Farm contractors spray small, wet or steep fields that a tractor can't enter. They need an electric multirotor crop-spraying drone that travels folded in a pickup and is made ready at the field's edge. A small maker will sell it through farm dealers. It is a mid-priced working tool: cost matters, but less than a lost load or a lost day.

Two people lift it down. One person opens it by hand, fills it from a can or hose, and changes the battery between flights. It meets spray drift, mud and daily washing with a hose, at 0 to 45 °C. A job may be broken off, so it must also land with a full tank. If one rotor stops, it must still come down under control.

Contractors already own batteries and chargers, and the drone must take these packs. A pack is 175 mm wide, 260 mm long and 105 mm high, weighs 10 kg, and has its socket in one short end.

| Need | Target or limit |
|---|---|
| Yearly volume | 200 |
| Spray load | 30 L (30 kg) |
| Battery | one pack, 51.8 V, 28 Ah |
| Hover with full load | 7.5 min |
| Time to spray 30 L | at most 5 min |
| Width between outermost nozzles | at least 2.2 m |
| Mass with battery, tank empty | at most 45 kg |
| Folded | within 1.5 × 1.5 m, 0.9 m high |
| Opened, over the propellers | at most 3.6 m |
| One rotor stopped, tank full | holds height and lands |
| Hard landing, tank full | three times the standing load |
| Opening and locking | one person, no tools, 5 min |

The designer's answer:

**What the load asks of the rotors**

I allow 26 kg for the machine. With the 10 kg pack and 30 kg of liquid it takes off at 66 kg, or 647 N. Mass tends to grow, so I size the hover for 8 × 84 N = 672 N, which is 68 kg.

The pack holds 51.8 V × 28 Ah = 1,450 Wh. Hovering for 7.5 min at an estimated 9.6 kW takes 1,200 Wh, or 83% of it.

**Eight rotors, because one may stop**

Six larger propellers would fit within 3.6 m and hover more efficiently. But if one of six alternating rotors stops, level flight without spin forces the opposite one to zero thrust, and nothing is left to correct a tilt. With eight, the other seven can balance, the hardest-worked at about 1.41 × 84 N = 119 N. Each gives 155 N at its peak, so eight it is.

The propellers are 857 mm across and the motors stand on a 2,402 mm circle. Neighbours are 914 or 925 mm apart, so the tips clear by 57 and 68 mm.

**Folding 3.3 m into a pickup**

Arms that drop down would need taller legs: each reaches 728 mm from its hinge, and the hinge is only 595 mm above the ground. So the arms swing flat. Eight separate inner arms would double the 16 root clamp halves, so four fixed arms on the diagonals each end in a fork that carries two folding arms.

Folded, the arms lie in pairs along the sides of a square. The outside arm folds 90° and the inside one 98°, which makes them parallel, 56 mm apart between axes. Each ends beside its neighbour's collar; a much longer inside arm would run into the fork. A spring clip and rubber rests hold each pair.

**Locking an arm that carries 99 N m**

Peak thrust bends the fold by 155 N × 0.641 m = 99 N m. A 20 mm high tongue alone would see about 5 kN at its edges. Instead a collar screws on to an M50 × 1.5 nose and pulls the socket's face against it. Over about 46 mm the force falls to 2.2 kN. The tongue's eye is 0.6 mm longer than its pin needs, so the faces carry the load. An O-ring's friction is meant to keep the collar from shaking loose. That, and whether tightening by hand presses the faces together hard enough for 2.2 kN, has to be shown on a loaded, shaken arm.

The price is time. The last 13 mm is on the thread, nearly nine turns for each of eight arms.

**Arms and frame**

The outer arm is a 40 × 1.5 mm carbon-epoxy tube. At its socket's bolt hole it would see 91 N m and 64 MPa if the socket carried nothing. The inner arm is a 50 mm square carbon-epoxy tube with a 2 mm wall. Two rotors load it with 310 N × 0.883 m = 274 N m at its outer root bolt, or 56 MPa beside the hole. Square tube also resists the twist when one rotor of a pair pulls alone.

The arms are bonded in milled 6061 clamps between two 2.5 mm carbon-epoxy plates. Shoulder screws in holes reamed through plates, clamps and arm together back up the bond.

**Motor and propeller**

Hover takes 3.5 N m at about 2,900 rpm. Landing on seven rotors takes about 5.0 from the hardest-worked. A stator 22 mm high would last at only 4.3, so the bought motor kit has one of 30 mm, which in proportion gives 5.9. It is ordered for a lasting 5.5 N m, a tenth above the need, and peaks at 6.5. The eight taller motors add 1.7 kg. Its 100 rpm/V gives 5,180 rpm unloaded, above the 3,900 needed at full thrust, so no gearing is needed. Two 6001 bearings carry the shaft.

A blade pulls about 3 kN at 3,900 rpm. It turns on a hard-anodised 16 mm bush let into a hub bar below and a strap above, so opposite pulls cancel through both. The M6 screw only clamps.

The motor stands on its speed controller's aluminium box, which a split saddle clamps to the tube. A cross bolt sets the rotor upright.

**Tank, battery and legs**

The tank is rotationally moulded HDPE, which suits a large hollow shape at 200 a year. It holds 35.5 L to the brim, so 30 L leaves air above. The battery lies in a well in its top, open to the rear, on a tray with two straps and a lip.

Four hangers on two carbon-epoxy braces carry the tank. Full tank and pack weigh about 44 kg, or 108 N a hanger. At 95 mm from the brace that is a twist of 10 N m. The tank's bolts float 2 mm because mouldings vary in size.

Each side of the landing gear is one bent 22 × 1.5 mm aluminium tube. At the brace a leg sees 162 N × 143 mm = 23 N m standing, or 50 MPa, and 150 MPa at three times the load.

**Spraying under the rotors**

Each motor carries a bar with two nozzles 320 mm apart, in its downwash. The outermost nozzles are 2.54 m apart. The bars swivel a quarter turn by hand, and a stop sets them across the flight path. The innermost nozzles are 605 mm apart, so the middle depends on the fans' overlap. The spread there must be measured, and the inner bars lengthened if it is thin.

Two diaphragm pumps give 4 L/min each at 3 bar. The sixteen tips would pass about a fifth more than this, so they will run below 3 bar.

**How the pieces are made**

- Sockets, collars, shafts and motor bodies are turned; forks, clamps and boxes are milled.
- Saddles are cut from one extrusion.
- Blades and spray bars are moulded, since 1,600 or more of each are needed a year. The blades are carbon-filled nylon.
- The canopy is vacuum-formed ASA.
- Stators, magnet rings, controllers, pumps, nozzles and connectors are bought.

**Cables and hoses**

Each arm's power pair and signal lead run inside both tubes and cross the open hinge beside the tongue. The power board sits in a closed nylon housing with grommets, whose lid carries the flight controller. Hoses run under the arms and bow out at each swivel. The battery's latching plug is the isolator.

**Assembly and service**

Legs and braces come first, then the lower plate with its board, the inner arms and the upper plate. The tank is lifted in from below, the hangers swing up under its lugs, and it leaves the same way. The folding arms arrive complete but for their blades and are pinned to the forks. Canopy, blades and battery come last. A motor comes off whole with its plate.

**Check against the brief**

| Target | Verdict |
|---|---|
| 200 a year | not shown; the processes suit it, but suppliers must be asked for their capacity |
| 30 L | met; 35.5 L to the brim |
| 51.8 V pack | its 175 × 260 mm fit the tray's 220 × 264 mm; contractors must be asked whether its socket takes our plug and it can give 400 A |
| 7.5 min hover | to be tested; 83% of the pack by estimate at 68 kg, and 88% at 71 kg |
| 30 L in 5 min | 3.75 min at rated flow; to be tested |
| Nozzle width 2.2 m | met, 2.54 m |
| 45 kg | 36 kg planned; to be weighed, since it may reach 41 kg; that is 18 to 21 kg for each of two people, a lift to be tried |
| Folded size | met with the blades turned along the sides: 1.16 × 1.27 m, 0.77 m high; 1.39 m with bars turned outward |
| Opened 3.6 m | met, 3.26 m |
| One rotor stopped | to be tested, control above all; 119 N takes about 5.0 N m, and 123 N at 71 kg takes 5.1, both below the motor's lasting 5.5 |
| Hard landing | to be drop-tested, tank lugs and hangers above all |
| Opening in 5 min | no tools; time to be tested |
| Filling and battery change by one person | not shown; the pack lifts over a 16 mm lip and slides out, but the filler's rim is 75 mm below the lower plate and half under the canopy, so it must move forward if a can won't pour |
| Washing, drift, 0 to 45 °C | to be tested |
| Middle price | not costed; quotes are needed before release |

Two weak spots could bring the machine down. Eight rotors at full thrust would draw an estimated 480 A, close to the pack's 500 A fuse. So the flight controller caps the total current at 400 A, four fifths of the fuse's rating. That costs some climb: all eight together then give about 137 N each instead of 155, still 1.6 times the loaded hover. Landing on seven draws less than 250 A. The cap is to be tested with a warm pack.

The other weak spot is not cured and holds up the release. A collar left loose is found only by checking, so that belongs before every flight. A switch at each fold must also keep all motors from starting until its collar is home. Its place, its seal against washing and its lead to the flight controller have still to be worked out, and so has how it tells a collar that is home from one a turn short. The model lacks these switches.

The other weak spots stay open. Some folded blades must be turned aside before the arms open; contractors have yet to say whether that will do. A warm, closed tank could strain its lugs, so the cap's valve vents both ways and must be kept clean. What the lugs bear with a clogged valve is still to be worked out.

design.py (build123d, millimetres) builds the pieces and their assembly, and ends with product, the parts list, where each made piece names the folder of its shop programs. Part 1 of 4:

FILE: design.py
"""Eight-rotor folding crop sprayer, 30 L: four forked inner arms, eight folding arms, sixteen nozzles. Drawn folded."""
import functools
from math import acos, atan2, cos, degrees, hypot, radians, sin, tan

from build123d import *


# ---- Layout
ARM_Z = 595  # plane of all arms
DIAGONALS = (-45, 45, 135, 225)
FORK_R = 598  # centre to the fold pins, along the diagonal
PIN_Y = 33  # fold pin beside the diagonal
PIN_OFFSET = 16.5  # fold pin beside the arm's axis
BRANCH = 41  # an opened arm against its diagonal
MOTOR_X = 665  # fold pin to rotor
OUTSIDE, INSIDE = 90, 98  # fold angles of the two arms that lie parallel on each side of the square
# diagonal, branch (1: left, turns anticlockwise), fold angle, heading of the folded blades, spray bar against its arm
ARMS = [(-45, -1, OUTSIDE, -9, 82), (-45, 1, OUTSIDE, -80, 183), (45, -1, INSIDE, 90, 29), (45, 1, INSIDE, 15, 51),
        (135, -1, OUTSIDE, 205, 6), (135, 1, OUTSIDE, -27, 183), (225, -1, INSIDE, -100, 14), (225, 1, INSIDE, 180, 88)]

CARBON_PLATE = "carbon-epoxy plate, 3K twill, quasi-isotropic, 45 GPa"
CARBON_TUBE = "roll-wrapped carbon-epoxy tube, 3K twill over 0 and 45 degree plies, 80 GPa"
CARBON_NYLON = "PA66-CF30, 30% carbon fibre, 14 GPa conditioned"

# ---- Threads: clearance hole and pitch. Screws in tapped metal are set with medium thread lock, but for those of canopy and board.
CLEAR = {3: 3.4, 4: 4.5, 5: 5.5, 6: 6.6}
PITCH = {3: 0.5, 4: 0.7, 5: 0.8, 6: 1.0}
INSERT_D, INSERT_L = 5, 8  # brass inserts M4 in plastic

# ---- Centre frame
PLATE_T = 2.5
PLATE_GAP = 58
LOWER_Z = ARM_Z - PLATE_GAP / 2 - PLATE_T
FLOOR_Z = LOWER_Z + PLATE_T
UPPER_Z = ARM_Z + PLATE_GAP / 2
TOP_Z = UPPER_Z + PLATE_T
PLATE_OUTLINE = [(131, -236), (228, -128), (228, 128), (131, 236)]
BAY_D, FLOOR_HOLE_D = 186, 100
PLATE_WINDOW, PLATE_WINDOW_Y = (90, 70, 20), 168  # width, length and corner
CLAMP_W, CLAMP_T, CLAMP_H, CLAMP_BOLT_Y = 72, 12, 28.5, 31
CLAMP_R = (120, 228)
CROSS_D, CROSS_L, CROSS_WASHER = 6, 65, 1.6  # a shoulder screw, in a hole that is reamed through plates, clamps and arm at once
POST_D, POST_THREAD, POST_CORE = 8, 10, 13
POSTS = [(sx * x, sy * y) for x, y in ((55, 215), (210, 60)) for sx in (1, -1) for sy in (1, -1)]
LEAD_Y, LEAD_D = 198, 52  # way of the battery's leads
BLOCK_X, BLOCK_Y, BLOCK_SIDE_Y, BLOCK_W, BLOCK_H, BLOCK_L, BLOCK_THREAD, BLOCK_CORE = 97, 228, -105, 14, 12, 24, 9.5, 12
BOARD_W, BOARD_CORNER, BOARD_T, BOARD_LIFT, BOARD_HOLE_R = 120, 14, 2, 8, 66
BOARD_HOLES = [(BOARD_HOLE_R, 0), (0, BOARD_HOLE_R), (-BOARD_HOLE_R, 0), (0, -BOARD_HOLE_R)]
PLUG_R, PLUG_Y, POLE_Y, OUTLET_X, LOGIC_AT, RADIO_AT = 53, 11, 3.6, 52, (8, -48), (-8, -53)
TERMINAL_X, TERMINAL_D, TERMINAL_H, TERMINAL_THREAD, TERMINAL_HOLE, LUG_T, LUG_END, LEAD_WIRE = 15, 16, 14, 12, 8.4, 2.5, 32, 11
HOUSING_AF, HOUSING_CORNER, HOUSING_WALL, HOUSING_RIM, SEAL_T, SEAL_SET = 170, 8, 2, 5, 3, 2  # the deck is its lid, and squeezes a foam seal by a third
BOARD_Z = FLOOR_Z + HOUSING_WALL + BOARD_LIFT
ARM_PORT_D, ARM_PORT_Z, SMALL_PORT_D, PUMP_PORT_Z = 18, 611, 14, 606  # each lets its plug through
LEAD_PORT_D, LEAD_PORT_Z = 20, BOARD_Z + BOARD_T + TERMINAL_H + LEAD_WIRE / 2  # glands M20 x 1.5
DECK_D, DECK_PCD, DECK_BAY_R, DECK_NUT_D, DECK_PORT_Y, RECEIVER_Y = 220, 206, 34, 6.4, -56, 60
METER_AT, METER_HOLE_Y = (135, -5), 16
SPLITTER_AT = (211, -90)
LOOM_AT, LOOM_D = (172, 20), 22  # way of the pump and sensor cables
AERIAL_HOLE, AERIAL_HOLE_D = (226, -20), 10
MAST_AT, MAST_D, MAST_L, MAST_FOOT_H, MAST_SEAT_Z, MAST_THREAD, MAST_CORE = (245, -20), 6, 114, 30, 15, 9, 11.5
MAST_PIN_D, MAST_PIN_Y, MAST_PIN_DEPTH = 3, 6.5, 4.5  # a dowel sets the compass's heading

# ---- Canopy: heights of the roof from its middle outward, in rows from front to back, and the skirt's right half in plan
CANOPY_WALL, CANOPY_DRAFT, CANOPY_EDGE, SKIRT_R = 1.6, 3, 10, 20
ROOF_STEP_X, ROOF_STEP_Y, ROOF_FRONT = 28, 60, -270
ROOF = [(626, 626, 626, 626, 626, 625, 623, 622, 619, 615), (660, 658, 657, 657, 655, 652, 649, 645, 640, 635), (689, 685, 683, 684, 678, 671, 666, 661, 656, 650),
        (712, 707, 707, 712, 696, 681, 675, 672, 670, 665), (725, 721, 723, 728, 707, 687, 677, 674, 672, 668), (728, 726, 728, 732, 711, 690, 680, 674, 670, 666),
        (715, 713, 714, 717, 705, 691, 681, 673, 666, 660), (698, 696, 697, 700, 695, 686, 681, 674, 665, 657), (671, 670, 670, 670, 668, 665, 660, 654, 647, 640),
        (634, 634, 634, 634, 633, 631, 628, 625, 621, 617)]
SKIRT = [(138, -248), (240, -134), (240, -52), (180, -42), (120, 22), (120, 98), (240, 108), (240, 138), (138, 248)]
WAIST = (-76, 130)  # between these the rim rests on the upper plate
NOTCH_W, NOTCH_H = 54, 59
CANOPY_SCREW_Z = FLOOR_Z + BLOCK_H / 2

# ---- Inner arm and fork; a station is measured along the arm from its fold pin
INNER_W, INNER_WALL, INNER_CORNER, INNER_START = 50, 2, 6, 95
FORK_H, SLEEVE_END, SLEEVE_FLOOR, FORK_BOLT_X, FORK_LUG = 55, -85, -41, -63, 8
FORK_WAY, FORK_WAY_CORNER, FORK_WAY_END = (46, 49), 9, -14
NOSE_D, NOSE_PITCH, NOSE_ROOT, NOSE_THREAD, FACE = 50, 1.5, 6, 9, 24  # M50 x 1.5
NOSE_RELIEF_D, NOSE_BORE, NOSE_BORE_END = 47.6, 40, -34
SLOT_H, SLOT_FLOOR, SWING_RELIEF = 20.2, -11, 1.5
PIN_D, PIN_FLOAT = 6, 0.6  # the tongue's eye is longer than the pin along the arm, so that collar and faces carry the flight load
RIVET_D, RIVET_X, TIE_X = 4, (-75, -52), (-100, -125)

# ---- Folding arm
TUBE_D, TUBE_WALL, TUBE_START, TUBE_END = 40, 1.5, 42, 709
SOCKET_D, SOCKET_BORE, SOCKET_END, SOCKET_WAY = 44, 40.1, 104, 32
SHOULDER_D, SHOULDER_END, SOCKET_RING, SOCKET_RING_D = 48, 38, (96, 97.5), 43
TONGUE_H, EYE_R = 20, 7.5
COLLAR_D, COLLAR_BAND_D, COLLAR_L, COLLAR_LIP, COLLAR_THREAD, COLLAR_BORE = 56, 54, 36, 8, 14, 44.2
COLLAR_BACK, COLLAR_TRAVEL = 72, 26
ORING_CORD, GLAND_D, GLAND = 1.5, 46.5, (3, 5)  # the O-ring that keeps the collar from shaking loose
RAMP_ANGLE, RAMP_L, RAMP_R = 20, 2, 2  # the O-ring goes on with silicone grease, up rounded lead-ins to ISO 3601-2 at the socket's end and behind its groove
FLUTES, FLUTE_R, FLUTE_AT = 12, 5, 31.5
SOCKET_BOLT_X = COLLAR_BACK + 3.6
SOCKET_SINK_D = 5  # breaks both rims of the bolt's hole, which the O-ring passes
CLIP_X, HOSE_Z = (135, 560), -28
ARM_CLIP_X, ARM_CLIP_W, ARM_CLIP_T, ARM_CLIP_GRIP = 400, 24, 0.8, 115  # a folded outside arm snaps into its neighbour's clip, whose jaws reach so many degrees round it
REST_X, REST_W, REST_SQUEEZE = 595, 14, 0.3  # each arm's end lies on its neighbour with a rubber rest, which keeps the lamp 10 mm off
WIRE_HOLE_D, WIRE_HOLE_X = 18, 18

# ---- Power unit; x from the rotor's axis, z from the arm's
SADDLE_D, SADDLE_START, SADDLE_END, SADDLE_TOP, SADDLE_W = 44, -52, 44, 24, 32
EAR_W, EAR_Z, SLIT = 18, -33, 2
PINCH_X, PINCH_Z = (-38, 32), -27.5
WINDOW_X, WINDOW_L, WINDOW_W, WINDOW_DEPTH = (-24, 20), 26, 8, 17
CLOCK_X, CLOCK_D = 37, 3.1  # a bolt in a hole reamed through saddle and tube sets the rotor's axis upright, and holds the lamp
BOX_START, BOX_END, BOX_W, BOX_H, BOX_FLOOR, BOX_WALL, BOX_CORNER = -82, 44, 58, 22, 2, 1.5, 4
BOX_HOLES = [(x, y) for x in (1, 36) for y in (12, -12)]
DRAIN_D, DRAINS = 3, [(-66, 21), (-66, -21)]
ESC_X, ESC_W, ESC_H = (-79, -7), 31, 17
LID_T, LID_Y = 3, 25
LID_SCREWS = [(x, y) for x in (-78, -52) for y in (LID_Y, -LID_Y)]
LID_BOLTS = [(40, LID_Y), (40, -LID_Y)]  # these lie under the bell and are driven from below, so that a motor comes off whole
LID_HOLES = LID_SCREWS + LID_BOLTS
LID_THREAD, LID_CORE = 7, 10
LID_Z = SADDLE_TOP + BOX_H
MOTOR_Z = LID_Z + LID_T
PHASE_HOLE_X, PHASE_HOLE_D, LID_BORE = -64, 16, 23
HOOD_L, HOOD_W, HOOD_H, HOOD_WALL = 26, 30, 15, 2
STALK_HOLES = [(-18, 5), (18, 5)]

# ---- Motor and propeller; z from the motor's foot
BASE_D, BASE_FLANGE, BASE_HUB_D, BASE_H, BASE_PCD = 52, 6, 33, 40, 44
BEARING_BORE, BEARING_D, BEARING_W, BEARING_Z = 12, 28, 8, (0.1, 30)  # 6001-2RS
SEAT_D = BEARING_D + 0.02  # the outer rings are set in with retaining compound
STATOR_D, STATOR_H, STATOR_Z, STATOR_SLOTS, POLES = 88, 30, 10, 36, 42
SHAFT_D, FLANGE_D, FLANGE_Z, SPIGOT_D, HUB_PCD = 11.99, 31, 44, 10, 23
SHAFT_END, SHAFT_THREAD, SHAFT_CORE = 0.5, 11, 14  # the end stands back, so that its screw clamps both inner rings and their spacer
BELL_D, BELL_BORE, BELL_RIM, BELL_SEAT, BELL_WEB, BELL_TOP = 98, 95.6, 7, 41, 49, 51
VENTS, VENT_Z, VENT_H, VENT_R, VENT_AT = 12, 42.5, 3, 12.5, 56
BLADE_PIN_Y, HUB_H, HUB_WEB, HUB_END_D, HUB_MID_D = 33, 12, 7, 24, 34
WASHER_D, WASHER_T, WAVE_GAP = 24, 1, 1.5  # the wave spring presses in a gap of 1 to 2
ROOT_H, ROOT_D, ROOT_BACK = 12, 26.5, 1  # the eye is thickest where the bush bears on it
STRAP_T, STRAP_END_D, STRAP_WAIST = 4, 24, 9  # a key reaches the hub's screws beside the waist
BUSH_D, BUSH_BORE, HUB_SEAT, STRAP_SEAT = 16, 6.2, 2, 1.5  # a blade turns on a hard-anodised bush that is let into hub and strap; its screw only clamps
BUSH_L = HUB_SEAT + WAVE_GAP + 2 * WASHER_T + ROOT_H + STRAP_SEAT
BLADE_Z = BELL_TOP + HUB_H + WAVE_GAP + WASHER_T + ROOT_H / 2
STRAP_Z = BLADE_Z + ROOT_H / 2 + WASHER_T
TOE_IN, BLADE_SWING = 2.2, (239, 235)
# span, leading edge, trailing edge, pitch angle, thickness
BLADE = [(1, 12.6, -12.6, 0, 5.8), (22, 16, -18, 2, 6), (45, 19, -24, 13, 6), (75, 25, -36, 17, 5.6), (110, 29, -42, 15.5, 5), (160, 28, -40, 12.5, 4.3),
         (230, 24, -34, 9.5, 3.6), (300, 19, -28, 7.5, 3), (355, 13, -22, 6.5, 2.5), (380, 6, -19, 6, 2.1), (395, -6, -16, 6, 1.8)]  # 34 x 11 inch
BLADE_EDGE, CAMBER, CAMBERED, NECK_FULLNESS = 1.2, 0.035, 6, 0.4  # the full camber from this pitch angle on; before it lies the flat neck

# ---- Spray stalk; z from the arm's axis
HOLDER_D, HOLDER_FLANGE, HOLDER_BOSS_D, HOLDER_H, HOLDER_SCREW_Z = 46, 4, 26, 24, 15
SWIVEL, SWIVEL_FLOOR, SWIVEL_WAYS = 90, 5.5, (135, 315)  # the stalk's bolt runs in two slots; at one end of them the bar stands across the flight path
SWIVEL_WASHER, WAVE_T = 0.8, 0.5
HOSE_BOWS = ((-50, 23), (-35, -44))  # slack for the swivel: the hose bows out to its coupler's side, and further where the bar is fitted half a turn round
STALK_D, STALK_WALL, STALK_L, STALK_HOLE = 20, 1, 128, 4.2
BAR_Z = EAR_Z - HOLDER_FLANGE - STALK_L  # foot of the stalk
BAR_REACH, BAR_DROP, BAR_W, BAR_H, BAR_WALL = 160, 28, 19, 15, 2
BAR_WINDOW_X, BAR_WINDOW_L, BAR_WINDOW_W = 100, 22, 6
BAR_HUB_D, BAR_HUB_H, BAR_SCREW_Z, BAR_BOSS_D = 27, 32, 20, 21
NOZZLE_THREAD, NOZZLE_PITCH, NOZZLE_FLATS, NOZZLE_H = 12, 1.25, 10, 46  # M12 x 1.25 stem, whose flats set the fan along the bar
NOZZLE_SEAT, NOZZLE_STEM, NOZZLE_TOP = BAR_H + 1, BAR_H + 8, BAR_H + 14

# ---- Landing gear
LEG_D, LEG_WALL, LEG_BEND = 22, 1.5, 55
FOOT, HIP = Vector(370, 545, 18), Vector(124, 128, LOWER_Z)  # where the leg's axis meets the skid's, and the plate
LEG_WAY = (HIP - FOOT).normalized()
LEG_TILT = degrees(acos(LEG_WAY.Z))
LEG_SOCKET_D, LEG_SOCKET_L, LEG_SOCKET_CAP, LEG_BOLT_AT = 27, 62, 24, 46
FOOT_T, FOOT_D, FOOT_W, FOOT_BOLTS = 5, 44, 22, [(37, 0), (-37, 0)]  # the bolts stand beside the inner arm, where a key reaches them
BRACE_Z, BRACE_D, BRACE_WALL, BRACE_GAP, BRACE_SCREW_AT = 335, 16, 3, 18, 35
KNEE = FOOT + LEG_WAY * ((BRACE_Z - FOOT.Z) / LEG_WAY.Z)
TEE_D, TEE_UP, TEE_DOWN, TEE_BOLT_AT, STUB_D, STUB_END = 27, 22, 62, 44, 22, 47
TEE_RINGS, TEE_RING_W, TEE_RING_D = (24, 58), 2, 25.8
TEE_ANGLE = degrees(acos(-LEG_WAY.X))  # between leg and brace
SLEEVE_D, SLEEVE_L, SLEEVE_Y = 36, 150, 250

# ---- Tank, 30 L at z = 385 and 35.5 to the brim: rows (z, half width, half length, corner) of the faceted core that TANK_R rounds
TANK_WALL, TANK_R, TANK_COVE, TANK_EDGE = 3, 10, 3, 6
TANK_BODY = [(157, 92, 86, 22), (292, 225, 217, 104), (350, 226, 218, 104), (415, 225, 217, 104), (420, 214, 206, 98)]
TANK_SNOUT = [(295, 30, 205, 6), (415, 56, 300, 28), (456, 53, 297, 27)]
TANK_HUMP = [(400, 100, 174, 116), (535, 86, 166, 128)]  # z, half width, front, back
TANK_BOTTOM, TANK_FILLER = TANK_BODY[0][0] - TANK_R, TANK_SNOUT[-1][0] + TANK_R
LUG_X, LUG_Y, LUG_Z, LUG_H, LUG_HOLE, GROOVE_W = 115, 208, 337, 26, 11, 30
WELL_Z, WELL_FRONT = LUG_Z + LUG_H, -94  # the battery's well, open to the rear
FILLER_Y, DRAIN_Y = -245, -30
DIMPLE_X, DIMPLE_Z, DIMPLE_R, DIMPLE_DEPTH = 36, 272, 8, 1.5  # two unused fixing points on the funnel's front
NECK_BORE, NECK_D, NECK_PITCH, NECK_FLANGE_D, NECK_FLANGE, NECK_H = 76, 88, 3, 98, 4, 22
NECK_WAY, STRAINER_SEAT = 72, 13
OPENING_D = 82  # in the tank, for the neck's spigot
GASKET_D, GASKET_BORE, GASKET_T, GASKET_SET = 87, 72, 2, 1.7
CAP_D, CAP_H, CAP_DEPTH, CAP_FLUTES, CAP_FLUTE_Z = 104, 21, 16, 18, 7
SUMP_D, SUMP_H, SUMP_TIP_D, SUMP_FLOOR, SUMP_PORTS = 98, 36, 74, 8, [(14, -15), (-6, 19)]
SENSOR_AT, COCK_AT, PORT_D, PORT_PITCH = (18, 11), (-15, -14), 12, 1.25
HANGER_W, HANGER_T, HANGER_EAR, HANGER_GAP, HANGER_CAP, HANGER_SCREW_Y = 16, 10, 19, 1, 12, 13.5
HANGER_THREAD, HANGER_CORE, EAR_THREAD, EAR_CORE = 20, 22.5, 14.5, 16.5
HANGER_HOLE, TANK_WASHER = 10, 3  # each M6 bolt floats 2 every way, for the 1% by which a moulded tank varies
RAIL_W, RAIL_H, TRAY_RAIL_L, TRAY_RAIL_Y, TRAY_HOLE_X = 20, 12, 240, (-66, 142), 99
PUMP_RAIL_L, PUMP_HOLE_X, PUMP_HOLE_Y, PUMP_Y, PUMP_UP = 76, 29, 28, 35, 95
TRAY_W, TRAY_T, BELT_Y, BELT_W = 220, 2, (-25, 101), 25
LIP_W, LIP_H, LIP_BEND = 160, 16, 2  # stops the battery at the rear, as the well's wall does in front
BATTERY_W, BATTERY_L, BATTERY_H, BATTERY_Y, SOCKET_Z = 175, 260, 105, 38, 50
TRAY_Z = WELL_Z + RAIL_H


# ---- Features that many pieces share
def aim(point, way):
    """A place at point whose z axis runs along way."""
    return Location(Plane(point, z_dir=way))


def along_x(x=0, y=0, z=0):
    return Plane((x, y, z), x_dir=(0, 1, 0), z_dir=(1, 0, 0))


def along_y(x=0, y=0, z=0):
    return Plane((x, y, z), x_dir=(0, 0, 1), z_dir=(0, 1, 0))


def boss(d, start, end, spots=((0, 0),), on=Plane.XY, mode=Mode.ADD):
    """Cylinders from start to end along the plane's normal."""
    with Locations(*[on.location * Pos(x, y, (start + end) / 2) for x, y in spots]):
        Cylinder(d / 2, abs(end - start), mode=mode)


def bore(d, start, end, spots=((0, 0),), on=Plane.XY):
    boss(d, start, end, spots, on, Mode.SUBTRACT)


def block(xs, ys, zs, mode=Mode.ADD):
    with Locations(tuple(sum(span) / 2 for span in (xs, ys, zs))):
        Box(*(abs(span[1] - span[0]) for span in (xs, ys, zs)), mode=mode)


def tapped(d, start, end, depth, spots=((0, 0),), on=Plane.XY):
    """A blind thread from start to end, over a core hole that goes on to depth."""
    bore(d, start, end, spots, on)
    bore(d - PITCH[d], end, depth, spots, on)


def turned(profile, axis=Axis.Z, mode=Mode.ADD):
    """Revolves a closed list of (diameter, length) about X or Z."""
    with BuildSketch(Plane.XZ, mode=Mode.PRIVATE) as half:
        points = [(d / 2, at) if axis == Axis.Z else (at, d / 2) for d, at in profile]
        Polygon(*points, align=None)
    revolve(half.sketch, axis, mode=mode)


def ring_groove(d, start, end):
    """A turned groove round X, down to the diameter d."""
    turned([(d, start), (d, end), (d + 4, end), (d + 4, start)], Axis.X, Mode.SUBTRACT)


def circle_of(d, count, first=45):
    return [(d / 2 * cos(radians(first + 360 * k / count)), d / 2 * sin(radians(first + 360 * k / count))) for k in range(count)]


def mirrored(half):
    return [*half, *[(-x, y) for x, y in half[::-1]]]


def on_diagonals(spots):
    return [tuple((Rot(0, 0, a) * Pos(u, v)).position)[:2] for a in DIAGONALS for u, v in spots]


def quarters(x, y):
    return [(sx * x, sy * y) for sy in (-1, 1) for sx in (1, -1)]


# ---- Centre frame
CLAMP_BOLTS = on_diagonals([(r, s * CLAMP_BOLT_Y) for r in CLAMP_R for s in (1, -1)])
CROSS_BOLTS = on_diagonals([(r, 0) for r in CLAMP_R])
DECK_HOLES = circle_of(DECK_PCD, 8, 22.5)


def leg_frame(sx, sy):
    """At the top of a leg: z up the leg, y level."""
    way = Vector(sx * LEG_WAY.X, sy * LEG_WAY.Y, LEG_WAY.Z)
    return Location(Plane((sx * HIP.X, sy * HIP.Y, HIP.Z), x_dir=Vector(0, 0, 1).cross(way).cross(way), z_dir=way))


SOCKET_FACE = Plane((0, 0, -FOOT_T / LEG_WAY.Z), x_dir=(0, 1, 0), z_dir=(-sin(radians(LEG_TILT)), 0, cos(radians(LEG_TILT))))
LEG_SCREWS = [tuple((leg_frame(sx, sy) * SOCKET_FACE.location * Pos(spot)).position)[:2] for sx, sy in quarters(1, 1) for spot in FOOT_BOLTS]
BLOCK_SPOTS = mirrored([(SKIRT[1][0] - SKIRT[-1][1] + BLOCK_Y, BLOCK_SIDE_Y), (BLOCK_X, BLOCK_Y)])  # the canopy is screwed on at its sides and its back
METER_SCREWS = [(s * METER_AT[0], METER_AT[1] + y) for s in (1, -1) for y in (METER_HOLE_Y, -METER_HOLE_Y)]
SPLITTERS = [(s * SPLITTER_AT[0], SPLITTER_AT[1]) for s in (1, -1)]


def make_lower_plate():  # carbon laminate
    with BuildPart() as plate:
        with BuildSketch() as outline:
            Polygon(*mirrored(PLATE_OUTLINE), align=None)
            fillet(outline.vertices(), 15)
            Circle(FLOOR_HOLE_D / 2, mode=Mode.SUBTRACT)
        extrude(amount=PLATE_T)
        bore(CLEAR[4], 0, PLATE_T, CLAMP_BOLTS + POSTS + BLOCK_SPOTS + METER_SCREWS + SPLITTERS)
        bore(CROSS_D, 0, PLATE_T, CROSS_BOLTS)
        bore(CLEAR[5], 0, PLATE_T, LEG_SCREWS)
        bore(LEAD_D, 0, PLATE_T, [(0, LEAD_Y)])
        bore(CLEAR[3], 0, PLATE_T, BOARD_HOLES)
        bore(LOOM_D, 0, PLATE_T, mirrored([LOOM_AT]))
    return plate.part


def make_upper_plate():  # carbon laminate
    with BuildPart() as plate:
        with BuildSketch() as outline:
            Polygon(*mirrored(PLATE_OUTLINE), align=None)
            with Locations((MAST_AT[0] - 15, MAST_AT[1])):
                Rectangle(56, 36)  # ear for the mast
            fillet(outline.vertices(), 10)
            Circle(BAY_D / 2, mode=Mode.SUBTRACT)
            with Locations((0, PLATE_WINDOW_Y), (0, -PLATE_WINDOW_Y)):
                RectangleRounded(*PLATE_WINDOW, mode=Mode.SUBTRACT)
        extrude(amount=PLATE_T)
        bore(CLEAR[4], 0, PLATE_T, CLAMP_BOLTS + POSTS + [MAST_AT])
        bore(DECK_NUT_D, 0, PLATE_T, DECK_HOLES)
        bore(MAST_PIN_D + 0.05, 0, PLATE_T, [(MAST_AT[0], MAST_AT[1] + MAST_PIN_Y)])
        bore(CROSS_D, 0, PLATE_T, CROSS_BOLTS)
        bore(AERIAL_HOLE_D, 0, PLATE_T, [AERIAL_HOLE])
    return plate.part


def make_controller_deck():  # carbon laminate
    """The lid of the board's housing; signal leads come up outside the seal, in the bays between its ears."""
    with BuildPart() as deck:
        with BuildSketch() as outline:
            Circle(DECK_D / 2)
            with PolarLocations(HOUSING_AF / 2 + 1 + DECK_BAY_R, len(DECK_HOLES)):
                Circle(DECK_BAY_R, mode=Mode.SUBTRACT)
            fillet(outline.vertices().filter_by(lambda v: hypot(v.X, v.Y) > DECK_D / 2 - 1), 4)
        extrude(amount=PLATE_T)
        bore(CLEAR[4], 0, PLATE_T, DECK_HOLES)
        bore(SMALL_PORT_D, 0, PLATE_T, [(0, DECK_PORT_Y)])
    return deck.part


def housing_outline(inset=0):
    with BuildSketch(mode=Mode.PRIVATE) as outline:
        RegularPolygon(HOUSING_AF / 2 - inset, 8, major_radius=False, rotation=22.5)
        fillet(outline.vertices(), HOUSING_CORNER - inset)
    return outline.sketch


def housing_port(angle, aside, z):
    """On the inside of a wall, facing out."""
    return Rot(0, 0, angle) * along_x(HOUSING_AF / 2 - HOUSING_WALL, aside, z - FLOOR_Z).location


HOUSING_H = TOP_Z - SEAL_SET - FLOOR_Z
ARM_PORTS = [housing_port(a, side * PLUG_Y, ARM_PORT_Z) for a, side, *_ in ARMS]
PUMP_PORTS = [housing_port(a, 0, PUMP_PORT_Z) for a in (0, 180)]
LEAD_PORTS = [housing_port(90, aside, LEAD_PORT_Z) for aside in (-TERMINAL_X, TERMINAL_X)]


def make_board_housing():  # keeps spray from the board and its plugs, and the board from the conducting plate
    with BuildPart() as housing:
        extrude(housing_outline(), amount=HOUSING_H)
        extrude(Plane.XY.offset(HOUSING_WALL) * housing_outline(HOUSING_WALL), amount=HOUSING_H - 2 * HOUSING_WALL, mode=Mode.SUBTRACT)
        extrude(Plane.XY.offset(HOUSING_WALL) * housing_outline(HOUSING_RIM), amount=HOUSING_H, mode=Mode.SUBTRACT)
        bore(CLEAR[3], 0, HOUSING_WALL, BOARD_HOLES)
        for d, ports in ((ARM_PORT_D, ARM_PORTS), (SMALL_PORT_D, PUMP_PORTS), (LEAD_PORT_D + 0.4, LEAD_PORTS)):
            for port in ports:
                bore(d, -1, HOUSING_WALL + 1, on=Plane(port))
    return housing.part


def make_root_clamp():
    """One half, bonded to the arm; y runs from the plate toward the arm's axis, z along the arm."""
    with BuildPart() as clamp:
        with BuildSketch() as outline:
            Rectangle(CLAMP_W, CLAMP_H, align=(Align.CENTER, Align.MIN))
            with Locations((0, PLATE_GAP / 2)):
                RectangleRounded(INNER_W + 0.1, INNER_W, INNER_CORNER, mode=Mode.SUBTRACT)
            fillet(outline.vertices().filter_by(lambda v: abs(v.X) > CLAMP_BOLT_Y), 1.5)
        extrude(amount=CLAMP_T / 2, both=True)
        bore(CLEAR[4], 0, CLAMP_H, [(0, CLAMP_BOLT_Y), (0, -CLAMP_BOLT_Y)], along_y())
        bore(CROSS_D, 0, CLAMP_H, on=along_y())
    return clamp.part


def make_spacer_post():
    with BuildPart() as post:
        boss(POST_D, 0, PLATE_GAP)
        chamfer(post.edges().filter_by(GeomType.CIRCLE), 0.4)
        tapped(4, 0, POST_THREAD, POST_CORE)
        tapped(4, PLATE_GAP, PLATE_GAP - POST_THREAD, PLATE_GAP - POST_CORE)
    return post.part


BLOCK_NOSE = SKIRT[-1][1] - CANOPY_WALL - BLOCK_Y - (CANOPY_SCREW_Z - LOWER_Z) * tan(radians(CANOPY_DRAFT))
BLOCK_FACE = Plane((0, BLOCK_NOSE, BLOCK_H / 2), z_dir=(0, cos(radians(CANOPY_DRAFT)), sin(radians(CANOPY_DRAFT))))


def make_canopy_block():
    with BuildPart() as piece:
        block((-BLOCK_W / 2, BLOCK_W / 2), (BLOCK_NOSE - BLOCK_L, BLOCK_NOSE + 2), (0, BLOCK_H))
        split(bisect_by=BLOCK_FACE, keep=Keep.BOTTOM)
        bore(4, 0, BLOCK_H)
        tapped(4, 1, -BLOCK_THREAD, -BLOCK_CORE, on=BLOCK_FACE)
    return piece.part


def make_power_board():
    with BuildPart() as board:
        with BuildSketch() as outline:
            Rectangle(BOARD_W, BOARD_W, rotation=45)
            chamfer(outline.vertices(), BOARD_CORNER)
        extrude(amount=BOARD_T)
        bore(3.2, 0, BOARD_T, BOARD_HOLES)
        bore(TERMINAL_HOLE, 0, BOARD_T, mirrored([(TERMINAL_X, 0)]))
        bore(4.5, 0, BOARD_T, on_diagonals([(PLUG_R, y + pole) for y in (PLUG_Y, -PLUG_Y) for pole in (POLE_Y, -POLE_Y)]))
    return board.part


MAST_FOOT = [(20, 0), (20, 5), (14, 8), (14, MAST_FOOT_H - 1), (12, MAST_FOOT_H)]


def make_mast_foot():
    with BuildPart() as foot:
        turned([(0, 0), *MAST_FOOT, (0, MAST_FOOT_H)])
        bore(MAST_D + 0.1, MAST_SEAT_Z, MAST_FOOT_H)
        tapped(4, 0, MAST_THREAD, MAST_CORE)
        bore(MAST_PIN_D, 0, MAST_PIN_DEPTH, [(0, MAST_PIN_Y)])
    return foot.part


def make_mast():
    with BuildPart() as mast:
        boss(MAST_D, 0, MAST_L)
    return mast.part


# ---- Canopy
def between(values, at):
    """A smooth curve through evenly spaced values, at a place counted in their steps."""
    values = [2 * values[0] - values[1], *values, 2 * values[-1] - values[-2]]
    k = min(max(int(at), 0), len(values) - 4)
    (a, b, c, d), t = values[k:k + 4], at - k
    return b + t * (c - a + t * (2 * a - 5 * b + 4 * c - d + t * (3 * (b - c) + d - a))) / 2


def roof_z(x, y, wall=0):
    """Height of the roof, or of its underside one wall away."""
    if wall:
        return roof_z(x, y) - wall * hypot(1, (roof_z(x + 2, y) - roof_z(x - 2, y)) / 4, (roof_z(x, y + 2) - roof_z(x, y - 2)) / 4)
    return between([between(row[:0:-1] + row, x / ROOF_STEP_X + len(row) - 1) for row in ROOF], (y - ROOF_FRONT) / ROOF_STEP_Y)


def roof_section(y, wall):
    edge = ROOF_STEP_X * (len(ROOF[0]) - 1)
    points = [Vector(x, roof_z(x, y, wall)) for x in range(-edge, edge + 1, ROOF_STEP_X // 2)]
    with BuildSketch(Plane.XZ.offset(-y), mode=Mode.PRIVATE) as section:
        with BuildLine():
            add(Edge.make_spline(points, parameters=list(range(len(points)))))
            Polyline(points[-1], (edge, LOWER_Z - 60), (-edge, LOWER_Z - 60), points[0])
        make_face()
    return section.sketch


@functools.cache
def canopy_body(wall=0, below=0):
    """The canopy as a solid, less a wall, with its skirt carried on below the rim."""
    with BuildPart() as roof:
        loft([roof_section(y, wall) for y in range(ROOF_FRONT, 1 - ROOF_FRONT, ROOF_STEP_Y // 3)])
    with BuildPart() as body:
        with BuildSketch(Plane.XY.offset(LOWER_Z - below)) as plan:
            Polygon(*mirrored(SKIRT), align=None)
            fillet(plan.vertices(), SKIRT_R)
            if wall:
                offset(amount=below * tan(radians(CANOPY_DRAFT)) - wall)
        extrude(amount=180 + below, taper=CANOPY_DRAFT)
        add(roof.part, mode=Mode.INTERSECT)
        fillet(body.faces().sort_by(Axis.Z)[-1].edges(), CANOPY_EDGE - wall)
    return body.part


CANOPY_BLOCKS = [Pos(*spot, FLOOR_Z) * Rot(0, 0, angle) for spot, angle in zip(BLOCK_SPOTS, (-90, 0, 0, 90))]


def make_canopy():
    with BuildPart() as canopy:
        add(canopy_body())
        add(canopy_body(CANOPY_WALL, 10), mode=Mode.SUBTRACT)
        block((-260, 260), WAIST, (LOWER_Z, TOP_Z), Mode.SUBTRACT)
        with PolarLocations(260, 4, start_angle=45), Locations((0, 0, LOWER_Z)):
            Box(60, NOTCH_W, 2 * NOTCH_H, mode=Mode.SUBTRACT)
        for place in CANOPY_BLOCKS:
            bore(CLEAR[4], -2, 5, on=Plane(place * BLOCK_FACE.location))
    return canopy.part


# ---- Inner arm, fork and fold
def make_inner_arm():  # square carbon tube
    with BuildPart() as arm:
        with BuildSketch(along_x(INNER_START)):
            RectangleRounded(INNER_W, INNER_W, INNER_CORNER)
            RectangleRounded(INNER_W - 2 * INNER_WALL, INNER_W - 2 * INNER_WALL, INNER_CORNER - INNER_WALL, mode=Mode.SUBTRACT)
        extrude(amount=FORK_R + SLEEVE_FLOOR - INNER_START)
        bore(CROSS_D, -INNER_W, INNER_W, [(r, 0) for r in CLAMP_R])
        bore(CLEAR[4], -INNER_W, INNER_W, [(FORK_R + FORK_BOLT_X, 0)])
        bore(RIVET_D + 0.1, -INNER_W, INNER_W, [(0, FORK_R + x) for x in RIVET_X], along_y())
    return arm.part


def branch_frame(side, fold=0):
    """In the fork: x along the arm's axis from its pin."""
    return Pos(0, side * PIN_Y) * Rot(0, 0, side * (BRANCH + fold)) * Pos(0, -side * PIN_OFFSET)


NOSE_PROFILE = [(NOSE_RELIEF_D, NOSE_ROOT), (NOSE_RELIEF_D, NOSE_THREAD), (NOSE_D, NOSE_THREAD), (NOSE_D, FACE - 1), (NOSE_D - 2, FACE)]


def fork_outline():
    corner = (branch_frame(1) * Pos(NOSE_ROOT, PIN_OFFSET + FORK_LUG + 2)).position
    crotch = corner.X + corner.Y * tan(radians(BRANCH))
    half = [(SLEEVE_END, FORK_H / 2), (SLEEVE_FLOOR + 6, FORK_H / 2), (corner.X - 8, corner.Y - 1), (corner.X, corner.Y)]
    with BuildSketch(mode=Mode.PRIVATE) as outline:
        Polygon(*[(x, -y) for x, y in half], (crotch, 0), *half[::-1], align=None)
        fillet(outline.vertices().filter_by(lambda v: abs(v.X - half[1][0]) < 1), 20)
    return outline.sketch


def make_fork():
    with BuildPart() as fork:
        extrude(fork_outline(), amount=FORK_H / 2, both=True)
        with BuildPart(mode=Mode.PRIVATE) as nose:
            turned([(0, NOSE_ROOT), *NOSE_PROFILE, (0, FACE)], Axis.X)
        with Locations(branch_frame(1), branch_frame(-1)):
            add(nose.part)
        with BuildSketch(along_x(SLEEVE_END)):
            RectangleRounded(INNER_W + 0.2, INNER_W + 0.2, INNER_CORNER + 0.1)
        extrude(amount=SLEEVE_FLOOR - SLEEVE_END, mode=Mode.SUBTRACT)
        with BuildSketch(along_x(SLEEVE_FLOOR)):
            RectangleRounded(*FORK_WAY, FORK_WAY_CORNER)
        extrude(amount=FORK_WAY_END - SLEEVE_FLOOR, mode=Mode.SUBTRACT)
        for side in (1, -1):
            axis = Plane(branch_frame(side) * along_x().location)
            bore(NOSE_BORE, NOSE_BORE_END, FACE, on=axis)
            with Locations(branch_frame(side)):
                block((SLOT_FLOOR, FACE), (0, side * 40), (-SLOT_H / 2, SLOT_H / 2), Mode.SUBTRACT)
                block((FACE - SWING_RELIEF, FACE), (side * (PIN_OFFSET - 1), side * 40), (-NOSE_D, NOSE_D), Mode.SUBTRACT)
        bore(PIN_D + 0.03, -FORK_H, FORK_H, [(0, PIN_Y), (0, -PIN_Y)])
        bore(CLEAR[4], -FORK_H, FORK_H, [(FORK_BOLT_X, 0)])
        bore(RIVET_D + 0.1, -FORK_H, FORK_H, [(0, x) for x in RIVET_X], along_y())
    return fork.part


RAMP_TAPER = 2 * tan(radians(RAMP_ANGLE))
END_RAMP = [(SOCKET_D - RAMP_L * RAMP_TAPER, SOCKET_END), (SOCKET_D, SOCKET_END - RAMP_L)]
GROOVE_RAMP = [(SOCKET_RING_D, SOCKET_RING[0]), (SOCKET_D, SOCKET_RING[0] - (SOCKET_D - SOCKET_RING_D) / RAMP_TAPER)]
SOCKET_OUTSIDE = [(SOCKET_D, SHOULDER_END), (SHOULDER_D, SHOULDER_END), (SHOULDER_D, -EYE_R)]
SOCKET_INSIDE = [(SOCKET_BORE + 0.8, SOCKET_END), (SOCKET_BORE, SOCKET_END - 0.4), (SOCKET_BORE, TUBE_START), (SOCKET_WAY, TUBE_START), (SOCKET_WAY, FACE - 0.5)]


def make_arm_socket():
    with BuildPart() as socket:
        with BuildSketch(Plane.XZ) as half:
            groove = [(SOCKET_D, SOCKET_RING[1]), (SOCKET_RING_D, SOCKET_RING[1]), *GROOVE_RAMP]
            profile = [*END_RAMP, *groove, *SOCKET_OUTSIDE, (0, -EYE_R), (0, FACE - 0.5), *SOCKET_INSIDE[::-1]]
            Polygon(*[(at, d / 2) for d, at in profile], align=None)
            for d, at in (END_RAMP[1], GROOVE_RAMP[1]):
                fillet(half.vertices().sort_by_distance((at, d / 2))[0], RAMP_R)
        revolve(axis=Axis.X)
        with BuildPart(mode=Mode.INTERSECT):
            block((FACE, SOCKET_END), (-SHOULDER_D, SHOULDER_D), (-SHOULDER_D, SHOULDER_D))
            block((0, FACE), (PIN_OFFSET - EYE_R, SHOULDER_D), (-TONGUE_H / 2, TONGUE_H / 2))
            boss(2 * EYE_R, -TONGUE_H / 2, TONGUE_H / 2, [(0, PIN_OFFSET)])
        with BuildSketch(), Locations((0, PIN_OFFSET)):
            SlotCenterToCenter(PIN_FLOAT, PIN_D + 0.05)
        extrude(amount=TONGUE_H, both=True, mode=Mode.SUBTRACT)
        with Locations(*[Rot(turn, 0, 0) * Pos(SOCKET_BOLT_X, 0, SOCKET_D / 2) for turn in (0, 180)]):
            CounterSinkHole(CLEAR[4] / 2, SOCKET_SINK_D / 2, SOCKET_D / 2, 90)
    return socket.part


COLLAR_OUTSIDE = [(COLLAR_BAND_D - 1, 0), (COLLAR_BAND_D, 0.5), (COLLAR_BAND_D, COLLAR_LIP), (COLLAR_D, COLLAR_LIP + 1), (COLLAR_D, COLLAR_L - 1), (COLLAR_D - 2, COLLAR_L)]
COLLAR_RELIEF_D = NOSE_D + 0.4


def make_lock_collar():
    """z runs from the lip toward the fork."""
    thread = COLLAR_L - COLLAR_THREAD
    with BuildPart() as collar:
        turned([*COLLAR_OUTSIDE, (NOSE_D, COLLAR_L), (NOSE_D, thread), (COLLAR_RELIEF_D, thread), (COLLAR_RELIEF_D, COLLAR_LIP), (COLLAR_BORE, COLLAR_LIP), (COLLAR_BORE, 0)])
        bore(GLAND_D, *GLAND)
        bore(2 * FLUTE_R, COLLAR_LIP - 1, COLLAR_L, circle_of(2 * FLUTE_AT, FLUTES, 0))
    return collar.part


def make_outer_arm():  # woven carbon tube
    with BuildPart() as arm:
        boss(TUBE_D, TUBE_START, TUBE_END, on=along_x())
        bore(TUBE_D - 2 * TUBE_WALL, TUBE_START, TUBE_END, on=along_x())
        bore(CLEAR[4], -TUBE_D, TUBE_D, [(SOCKET_BOLT_X, 0)])
        bore(WIRE_HOLE_D, 0, TUBE_D, [(MOTOR_X + WIRE_HOLE_X, 0)])
        bore(CLOCK_D, -TUBE_D, TUBE_D, on=along_y(MOTOR_X + CLOCK_X))
    return arm.part


# ---- Power unit
def saddle_section():
    with BuildSketch(mode=Mode.PRIVATE) as section:
        Circle(SADDLE_D / 2)
        Rectangle(SADDLE_W, SADDLE_TOP, align=(Align.CENTER, Align.MIN))
        Rectangle(EAR_W, -EAR_Z, align=(Align.CENTER, Align.MAX))
        Circle(TUBE_D / 2 + 0.02, mode=Mode.SUBTRACT)
        fillet(section.vertices().filter_by(lambda v: hypot(v.X, v.Y) > TUBE_D / 2 + 1), 0.8)
    return section.sketch


def make_motor_saddle():
    with BuildPart() as saddle:
        extrude(along_x(SADDLE_START) * saddle_section(), amount=SADDLE_END - SADDLE_START)
        block((SADDLE_START, SADDLE_END), (-SLIT / 2, SLIT / 2), (EAR_Z, 0), Mode.SUBTRACT)
        for side in (1, -1):
            with BuildSketch(Plane.XZ.offset(side * WINDOW_DEPTH)):
                with Locations(*[(x, 0) for x in WINDOW_X]):
                    SlotOverall(WINDOW_L, WINDOW_W, rotation=90)
            extrude(amount=side * SADDLE_D, mode=Mode.SUBTRACT)
        bore(WIRE_HOLE_D, 0, SADDLE_TOP, [(WIRE_HOLE_X, 0)])
        bore(4, 5, SADDLE_TOP, BOX_HOLES)
        bore(CLEAR[4], -EAR_W / 2, 0, [(PINCH_Z, x) for x in PINCH_X], along_y())
        bore(4, 0, EAR_W / 2, [(PINCH_Z, x) for x in PINCH_X], along_y())
        bore(4, EAR_Z, -15, STALK_HOLES)
        bore(CLOCK_D, -SADDLE_D, SADDLE_D, on=along_y(CLOCK_X))
    return saddle.part


def box_outline():
    with BuildSketch(mode=Mode.PRIVATE) as outline:
        with Locations(((BOX_START + BOX_END) / 2, 0)):
            RectangleRounded(BOX_END - BOX_START, BOX_W, BOX_CORNER)
    return outline.sketch


def make_controller_box():
    with BuildPart() as box:
        extrude(box_outline(), amount=BOX_H)
        with BuildSketch(Plane.XY.offset(BOX_FLOOR)) as room:
            with Locations(((BOX_START + BOX_END) / 2, 0)):
                Rectangle(BOX_END - BOX_START - 2 * BOX_WALL, BOX_W - 2 * BOX_WALL)
            with Locations(*LID_HOLES):
                Circle(3.8, mode=Mode.SUBTRACT)
            fillet(room.vertices(), 3.5)
        extrude(amount=BOX_H, mode=Mode.SUBTRACT)
        bore(CLEAR[4], 0, BOX_FLOOR, BOX_HOLES)
        bore(WIRE_HOLE_D, 0, BOX_FLOOR, [(WIRE_HOLE_X, 0)])
        bore(DRAIN_D, 0, BOX_FLOOR, DRAINS)
        tapped(3, BOX_H, BOX_H - LID_THREAD, BOX_H - LID_CORE, LID_SCREWS)
        bore(CLEAR[3], 0, BOX_H, LID_BOLTS)
    return box.part


def make_motor_plate():
    with BuildPart() as plate:
        extrude(box_outline(), amount=LID_T)
        bore(CLEAR[3], 0, LID_T, LID_HOLES)
        bore(CLEAR[4], 0, LID_T, circle_of(BASE_PCD, 4))
        bore(LID_BORE, 0, LID_T)
        bore(PHASE_HOLE_D, 0, LID_T, [(PHASE_HOLE_X, 0)])
    return plate.part


def hood_body(wall=0):
    with BuildPart() as body:
        with BuildSketch():
            RectangleRounded(HOOD_L - 2 * wall, HOOD_W - 2 * wall, 5 - wall)
        extrude(amount=HOOD_H - wall, taper=3)
        fillet(body.faces().sort_by(Axis.Z)[-1].edges(), 3 - wall)
    return body.part


def hood_mouth():
    with BuildPart() as mouth:
        with BuildSketch(along_x(HOOD_L / 2 - 5)):
            Polygon((-8, 0), (8, 0), (7.5, 6), (-7.5, 6), align=None)
        extrude(amount=8)
    return mouth.part


def make_wire_hood():
    """Bonded over the phase wires' hole, and filled with silicone round them."""
    with BuildPart() as hood:
        add(hood_body())
        add(hood_body(HOOD_WALL), mode=Mode.SUBTRACT)
        add(hood_mouth(), mode=Mode.SUBTRACT)
    return hood.part


BASE_OUTSIDE = [(BASE_HUB_D - 1, BASE_H), (BASE_HUB_D, BASE_H - 0.5), (BASE_HUB_D, STATOR_Z), (BASE_HUB_D + 3, STATOR_Z), (BASE_HUB_D + 3, BASE_FLANGE), (BASE_D, BASE_FLANGE), (BASE_D, 0)]
BASE_INSIDE = [(SEAT_D + 0.8, 0), (SEAT_D, 0.4), (SEAT_D, BEARING_Z[1] + BEARING_W), (BEARING_D - 4, BEARING_Z[1] + BEARING_W), (BEARING_D - 4, BASE_H)]


def make_motor_base():
    with BuildPart() as base:
        turned(BASE_OUTSIDE + BASE_INSIDE)
        bore(4, 0, BASE_FLANGE, circle_of(BASE_PCD, 4))
    return base.part


SPACER_D, SPACER_BORE, SPACER_L = 16, BEARING_BORE + 0.1, BEARING_Z[1] - BEARING_Z[0] - BEARING_W


def make_bearing_spacer():
    with BuildPart() as spacer:
        boss(SPACER_D, 0, SPACER_L)
        bore(SPACER_BORE, 0, SPACER_L)
    return spacer.part


SHAFT_STEM = [(SHAFT_D - 1, SHAFT_END), (SHAFT_D, SHAFT_END + 0.5), (SHAFT_D, BEARING_Z[1] + BEARING_W), (SPACER_D, BEARING_Z[1] + BEARING_W), (SPACER_D, FLANGE_Z),
              (FLANGE_D, FLANGE_Z), (FLANGE_D, BELL_WEB)]
SHAFT_HEAD = [(SPIGOT_D - 1, BELL_TOP + 4), (SPIGOT_D - 0.03, BELL_TOP + 3.5), (SPIGOT_D - 0.03, BELL_WEB)]


def make_motor_shaft():
    with BuildPart() as shaft:
        turned([(0, SHAFT_END), *SHAFT_STEM, *SHAFT_HEAD[::-1], (0, BELL_TOP + 4)])
        tapped(5, SHAFT_END, SHAFT_THREAD, SHAFT_CORE)
        bore(4, FLANGE_Z, BELL_WEB, circle_of(HUB_PCD, 4))
    return shaft.part


BELL_OUTSIDE = [(BELL_D - 1, BELL_RIM), (BELL_D, BELL_RIM + 0.5), (BELL_D, BELL_TOP - 2.5), (BELL_D - 8, BELL_TOP)]
BELL_INSIDE = [(BELL_BORE + 0.6, BELL_RIM), (BELL_BORE, BELL_RIM + 0.3), (BELL_BORE, BELL_SEAT), (BELL_BORE - 2, BELL_SEAT), (BELL_BORE - 2, BELL_WEB - 1.5), (BELL_BORE - 5, BELL_WEB)]

def make_motor_bell():
    """Balanced to G6.3 with its magnet ring, shaft and hub, by putty under the crown."""
    with BuildPart() as bell:
        turned([*BELL_OUTSIDE, (SPIGOT_D, BELL_TOP), (SPIGOT_D, BELL_WEB), *BELL_INSIDE[::-1]])
        bore(2 * VENT_R, VENT_Z, VENT_Z + VENT_H, circle_of(2 * VENT_AT, VENTS, 0))
        bore(CLEAR[4], BELL_WEB, BELL_TOP, circle_of(HUB_PCD, 4))
    return bell.part


BLADE_PINS = [(0, BLADE_PIN_Y), (0, -BLADE_PIN_Y)]


def make_hub_bar():
    with BuildPart() as hub:
        with BuildSketch() as outline:
            SlotCenterToCenter(2 * BLADE_PIN_Y, HUB_END_D, rotation=90)
            Circle(HUB_MID_D / 2)
            fillet(outline.vertices().filter_by(lambda v: abs(v.Y) < HUB_MID_D / 2 and abs(v.Y) > 1), 8)
        extrude(amount=HUB_WEB)
        boss(HUB_END_D, HUB_WEB, HUB_H, BLADE_PINS)
        bore(6, 0, HUB_H, BLADE_PINS)
        bore(BUSH_D, HUB_H - HUB_SEAT, HUB_H, BLADE_PINS)
        bore(SPIGOT_D, 0, HUB_WEB)
        bore(CLEAR[4], 0, HUB_WEB, circle_of(HUB_PCD, 4))
    return hub.part


def make_hub_strap():
    """Ties the heads of both bushes, so that the blades' pulls cancel."""
    with BuildPart() as strap:
        with BuildSketch() as outline:
            Rectangle(STRAP_WAIST, 2 * BLADE_PIN_Y)
            with Locations(*BLADE_PINS):
                Circle(STRAP_END_D / 2)
            fillet(outline.vertices().filter_by(lambda v: abs(v.Y) < BLADE_PIN_Y - 1), 20)
        extrude(amount=STRAP_T)
        bore(CLEAR[6], 0, STRAP_T, BLADE_PINS)
        bore(BUSH_D, 0, STRAP_SEAT, BLADE_PINS)
    return strap.part


BUSH_TURNED = BUSH_D - 0.06  # the hard coat adds 0.03
BUSH_OUTSIDE = [(BUSH_TURNED - 0.6, BUSH_L), (BUSH_TURNED, BUSH_L - 0.3), (BUSH_TURNED, 0.3), (BUSH_TURNED - 0.6, 0)]


def make_blade_bush():
    with BuildPart() as bush:
        turned([(BUSH_BORE, BUSH_L), *BUSH_OUTSIDE, (BUSH_BORE, 0)])
    return bush.part


def blade_section(x, lead, trail, pitch, thick):
    """A cambered section, sheared to its pitch; it ends in a small land at each edge."""
    arch = CAMBER * (lead - trail) * min(pitch / CAMBERED, 1)
    shape = [(0, 0), (0.04, 0.45), (0.14, 0.82), (0.33, 1), (0.58, 0.82), (0.8, 0.45), (1, 0)]  # chord from the leading edge, share of the thickness
    if pitch < CAMBERED:
        shape = [(u, full ** NECK_FULLNESS) for u, full in shape]
    with BuildSketch(along_x(x), mode=Mode.PRIVATE) as section:
        with BuildLine():
            top, under = ([(y := lead + (trail - lead) * u, y * tan(radians(pitch)) + 4 * arch * u * (1 - u) + side * (BLADE_EDGE + (thick - BLADE_EDGE) * full) / 2)
                           for u, full in shape] for side in (1, -1))
            Spline(top)
            Line(top[-1], under[-1])
            Spline(under[::-1])
            Line(under[0], top[0])
        make_face()
    return section.sketch


def make_blade_ccw():  # carbon-filled nylon
    """Eye and neck are solid: they carry 3 kN at 3,900 rpm. Blades are weighed and paired to 0.1 g and 10 g mm."""
    lean = ROOT_H * tan(radians(1.5))
    with BuildPart() as eye:
        turned([(0, -ROOT_H / 2), (ROOT_D - lean, -ROOT_H / 2), (ROOT_D, 0), (ROOT_D - lean, ROOT_H / 2), (0, ROOT_H / 2)])
    with BuildPart() as blade:
        loft([blade_section(*row) for row in BLADE])
        with Locations((-ROOT_BACK, 0)):
            add(eye.part)
        bore(BUSH_D + 0.2, -ROOT_H, ROOT_H)
    return blade.part


def make_blade_cw():  # carbon-filled nylon
    with BuildPart() as blade:
        mirror(make_blade_ccw(), Plane.XZ)
    return blade.part


# ---- Spray stalk
HOLDER_OUTSIDE = [(HOLDER_BOSS_D - 1.6, -HOLDER_H), (HOLDER_BOSS_D, 0.8 - HOLDER_H), (HOLDER_BOSS_D, -HOLDER_FLANGE), (HOLDER_D, -HOLDER_FLANGE), (HOLDER_D, 0)]
HOLDER_INSIDE = [(STALK_D + 0.9, -HOLDER_H), (STALK_D + 0.1, 0.4 - HOLDER_H), (STALK_D + 0.1, -HOLDER_FLANGE), (16, -HOLDER_FLANGE), (16, 0)]


def make_stalk_holder():
    with BuildPart() as holder:
        turned(HOLDER_OUTSIDE + HOLDER_INSIDE[::-1])
        bore(CLEAR[4], -HOLDER_FLANGE, 0, STALK_HOLES)
        with Locations(*[Rot(0, 0, way) * Pos(0, 0, -HOLDER_SCREW_Z) for way in SWIVEL_WAYS]):
            block((SWIVEL_FLOOR, HOLDER_D), (-HOLDER_D, HOLDER_D), (-CLEAR[4] / 2, CLEAR[4] / 2), Mode.SUBTRACT)
    return holder.part


STALK_BOLTS = (BAR_SCREW_Z, STALK_L + HOLDER_FLANGE - HOLDER_SCREW_Z)


def make_stalk():
    with BuildPart() as stalk:
        boss(STALK_D, 0, STALK_L)
        bore(STALK_D - 2 * STALK_WALL, 0, STALK_L)
        bore(STALK_HOLE, -STALK_D, STALK_D, [(z, 0) for z in STALK_BOLTS], along_y())
    return stalk.part


def bar_underside():
    """(x, z) of the spray bar's lower rim, from its middle to one end."""
    return [(0, -BAR_WALL), (18, -BAR_WALL), (BAR_REACH - 16, -BAR_WALL - BAR_DROP), (BAR_REACH + 14, -BAR_WALL - BAR_DROP)]


def bar_channel(wall, start, end):
    """One limb of the bar from start to end, or the room in it."""
    rim = bar_underside()
    with BuildPart() as limb:
        for x, z in [(start, rim[0][1]), rim[1], rim[2], (end, rim[3][1])]:
            with BuildSketch(along_x(x, 0, z)):
                Polygon(*mirrored([(BAR_W / 2 - wall, 0), (BAR_W / 2 - wall - 0.5, BAR_H - wall)]), align=None)
        loft(ruled=True)
    return limb.part


def bar_room():
    """The channel under both limbs; it ends with draft at the hub and at each eye."""
    with BuildPart() as room:
        add(bar_channel(BAR_WALL, 1, BAR_REACH - 1))
        for x, d, z in ((0, BAR_HUB_D, -BAR_WALL), (BAR_REACH, BAR_BOSS_D - 1, -BAR_WALL - BAR_DROP)):
            with Locations((x, 0, z - 1)):
                Cone(d / 2 - 0.6, d / 2, BAR_H + 6, align=(Align.CENTER, Align.CENTER, Align.MIN), mode=Mode.SUBTRACT)
        mirror(about=Plane.YZ)
    return room.part


def bar_body():
    """The bar as moulded."""
    low = -BAR_WALL - BAR_DROP
    with BuildPart() as bar:
        add(bar_channel(0, 0, BAR_REACH))
        with Locations((BAR_REACH, 0, low)):
            Cone(BAR_BOSS_D / 2, BAR_BOSS_D / 2 - 0.5, NOZZLE_SEAT, align=(Align.CENTER, Align.CENTER, Align.MIN))
        mirror(about=Plane.YZ)
        turned([(0, -BAR_WALL), (BAR_HUB_D, -BAR_WALL), (BAR_HUB_D - 1.2, BAR_HUB_H), (0, BAR_HUB_H)])
        add(bar_room(), mode=Mode.SUBTRACT)
        turned([(0, 0), (STALK_D + 0.1, 0), (STALK_D + 0.7, BAR_HUB_H), (0, BAR_HUB_H)], mode=Mode.SUBTRACT)
        with BuildSketch(Plane.XY.offset(low), mode=Mode.PRIVATE) as seat:
            Circle(NOZZLE_THREAD / 2 + 0.1)
            Rectangle(NOZZLE_FLATS + 0.2, BAR_BOSS_D, mode=Mode.INTERSECT)
        for x in (BAR_REACH, -BAR_REACH):
            extrude(Pos(x, 0) * seat.sketch, amount=NOZZLE_SEAT, taper=-0.5, mode=Mode.SUBTRACT)
        with BuildSketch(), Locations(*mirrored([(BAR_WINDOW_X, 0)])):
            SlotOverall(BAR_WINDOW_L, BAR_WINDOW_W)
        extrude(amount=BAR_DROP, both=True, mode=Mode.SUBTRACT)
    return bar.part


def make_spray_bar():
    with BuildPart() as bar:
        add(bar_body())
        bore(CLEAR[4], -BAR_HUB_D, BAR_HUB_D, on=along_y(z=BAR_SCREW_Z))
    return bar.part


# ---- Landing gear
LEG_L = (HIP - FOOT).length - LEG_SOCKET_CAP  # from the skid's axis
LEG_TURN = 180 - degrees(acos(-LEG_WAY.Y))
LEG_BOLTS = (LEG_BOLT_AT, (HIP - KNEE).length + TEE_BOLT_AT)  # down from the plate


def loop_point(sy, down):
    """On the right-hand loop, so far down a leg from the plate."""
    point = HIP - LEG_WAY * down
    return Vector(point.X, sy * point.Y, point.Z)


def make_leg_loop():
    with BuildPart() as loop:
        with BuildLine() as path:
            FilletPolyline(loop_point(-1, LEG_SOCKET_CAP), (FOOT.X, -FOOT.Y, FOOT.Z), FOOT, loop_point(1, LEG_SOCKET_CAP), radius=LEG_BEND)
        with BuildSketch(Plane(loop_point(1, LEG_SOCKET_CAP), z_dir=LEG_WAY)):
            Circle(LEG_D / 2)
            Circle(LEG_D / 2 - LEG_WALL, mode=Mode.SUBTRACT)
        sweep(path=path.wire())
        for sy in (1, -1):
            bore(CLEAR[4], -LEG_D, LEG_D, on=Plane(leg_frame(1, sy) * along_y(z=-LEG_BOLTS[0]).location))
            bore(CLEAR[4], -LEG_D, LEG_D, on=Plane(tee_frame(1, sy) * Pos(-TEE_BOLT_AT, 0)))
    return loop.part


def make_leg_socket():
    with BuildPart() as socket:
        boss(LEG_SOCKET_D, -LEG_SOCKET_L, LEG_SOCKET_D)
        split(bisect_by=SOCKET_FACE, keep=Keep.BOTTOM)
        bore(LEG_D + 0.1, -LEG_SOCKET_L, LEG_SOCKET_D)
        bore(CLEAR[4], -LEG_SOCKET_D, LEG_SOCKET_D, on=along_y(z=-LEG_BOLT_AT))
    return socket.part


def make_leg_foot():
    with BuildPart() as foot:
        with BuildSketch() as outline:
            SlotCenterToCenter(2 * FOOT_BOLTS[0][0], FOOT_W)
            Circle(FOOT_D / 2)
            fillet(outline.vertices().filter_by(lambda v: 1 < abs(v.X) < FOOT_D / 2 and abs(v.Y) > 1), 15)
        extrude(amount=FOOT_T)
        bore(CLEAR[5], 0, FOOT_T, FOOT_BOLTS)
        bore(LEG_D - 2, 0, FOOT_T)
    return foot.part


def tee_frame(sx, sy):
    """At a brace's end: x up the leg, the brace in the xy plane."""
    way = Vector(sx * LEG_WAY.X, sy * LEG_WAY.Y, LEG_WAY.Z)
    return Location(Plane((sx * KNEE.X, sy * KNEE.Y, KNEE.Z), x_dir=way, z_dir=way.cross(Vector(-sx, 0, 0))))


def make_tee_sleeve():
    with BuildPart() as sleeve:
        boss(TEE_D, -TEE_DOWN, TEE_UP, on=along_x())
        bore(LEG_D + 0.1, -TEE_DOWN, TEE_UP, on=along_x())
        bore(CLEAR[4], -TEE_D, TEE_D, [(-TEE_BOLT_AT, 0)])
        for down in TEE_RINGS:
            ring_groove(TEE_RING_D, -down - TEE_RING_W / 2, -down + TEE_RING_W / 2)
    return sleeve.part
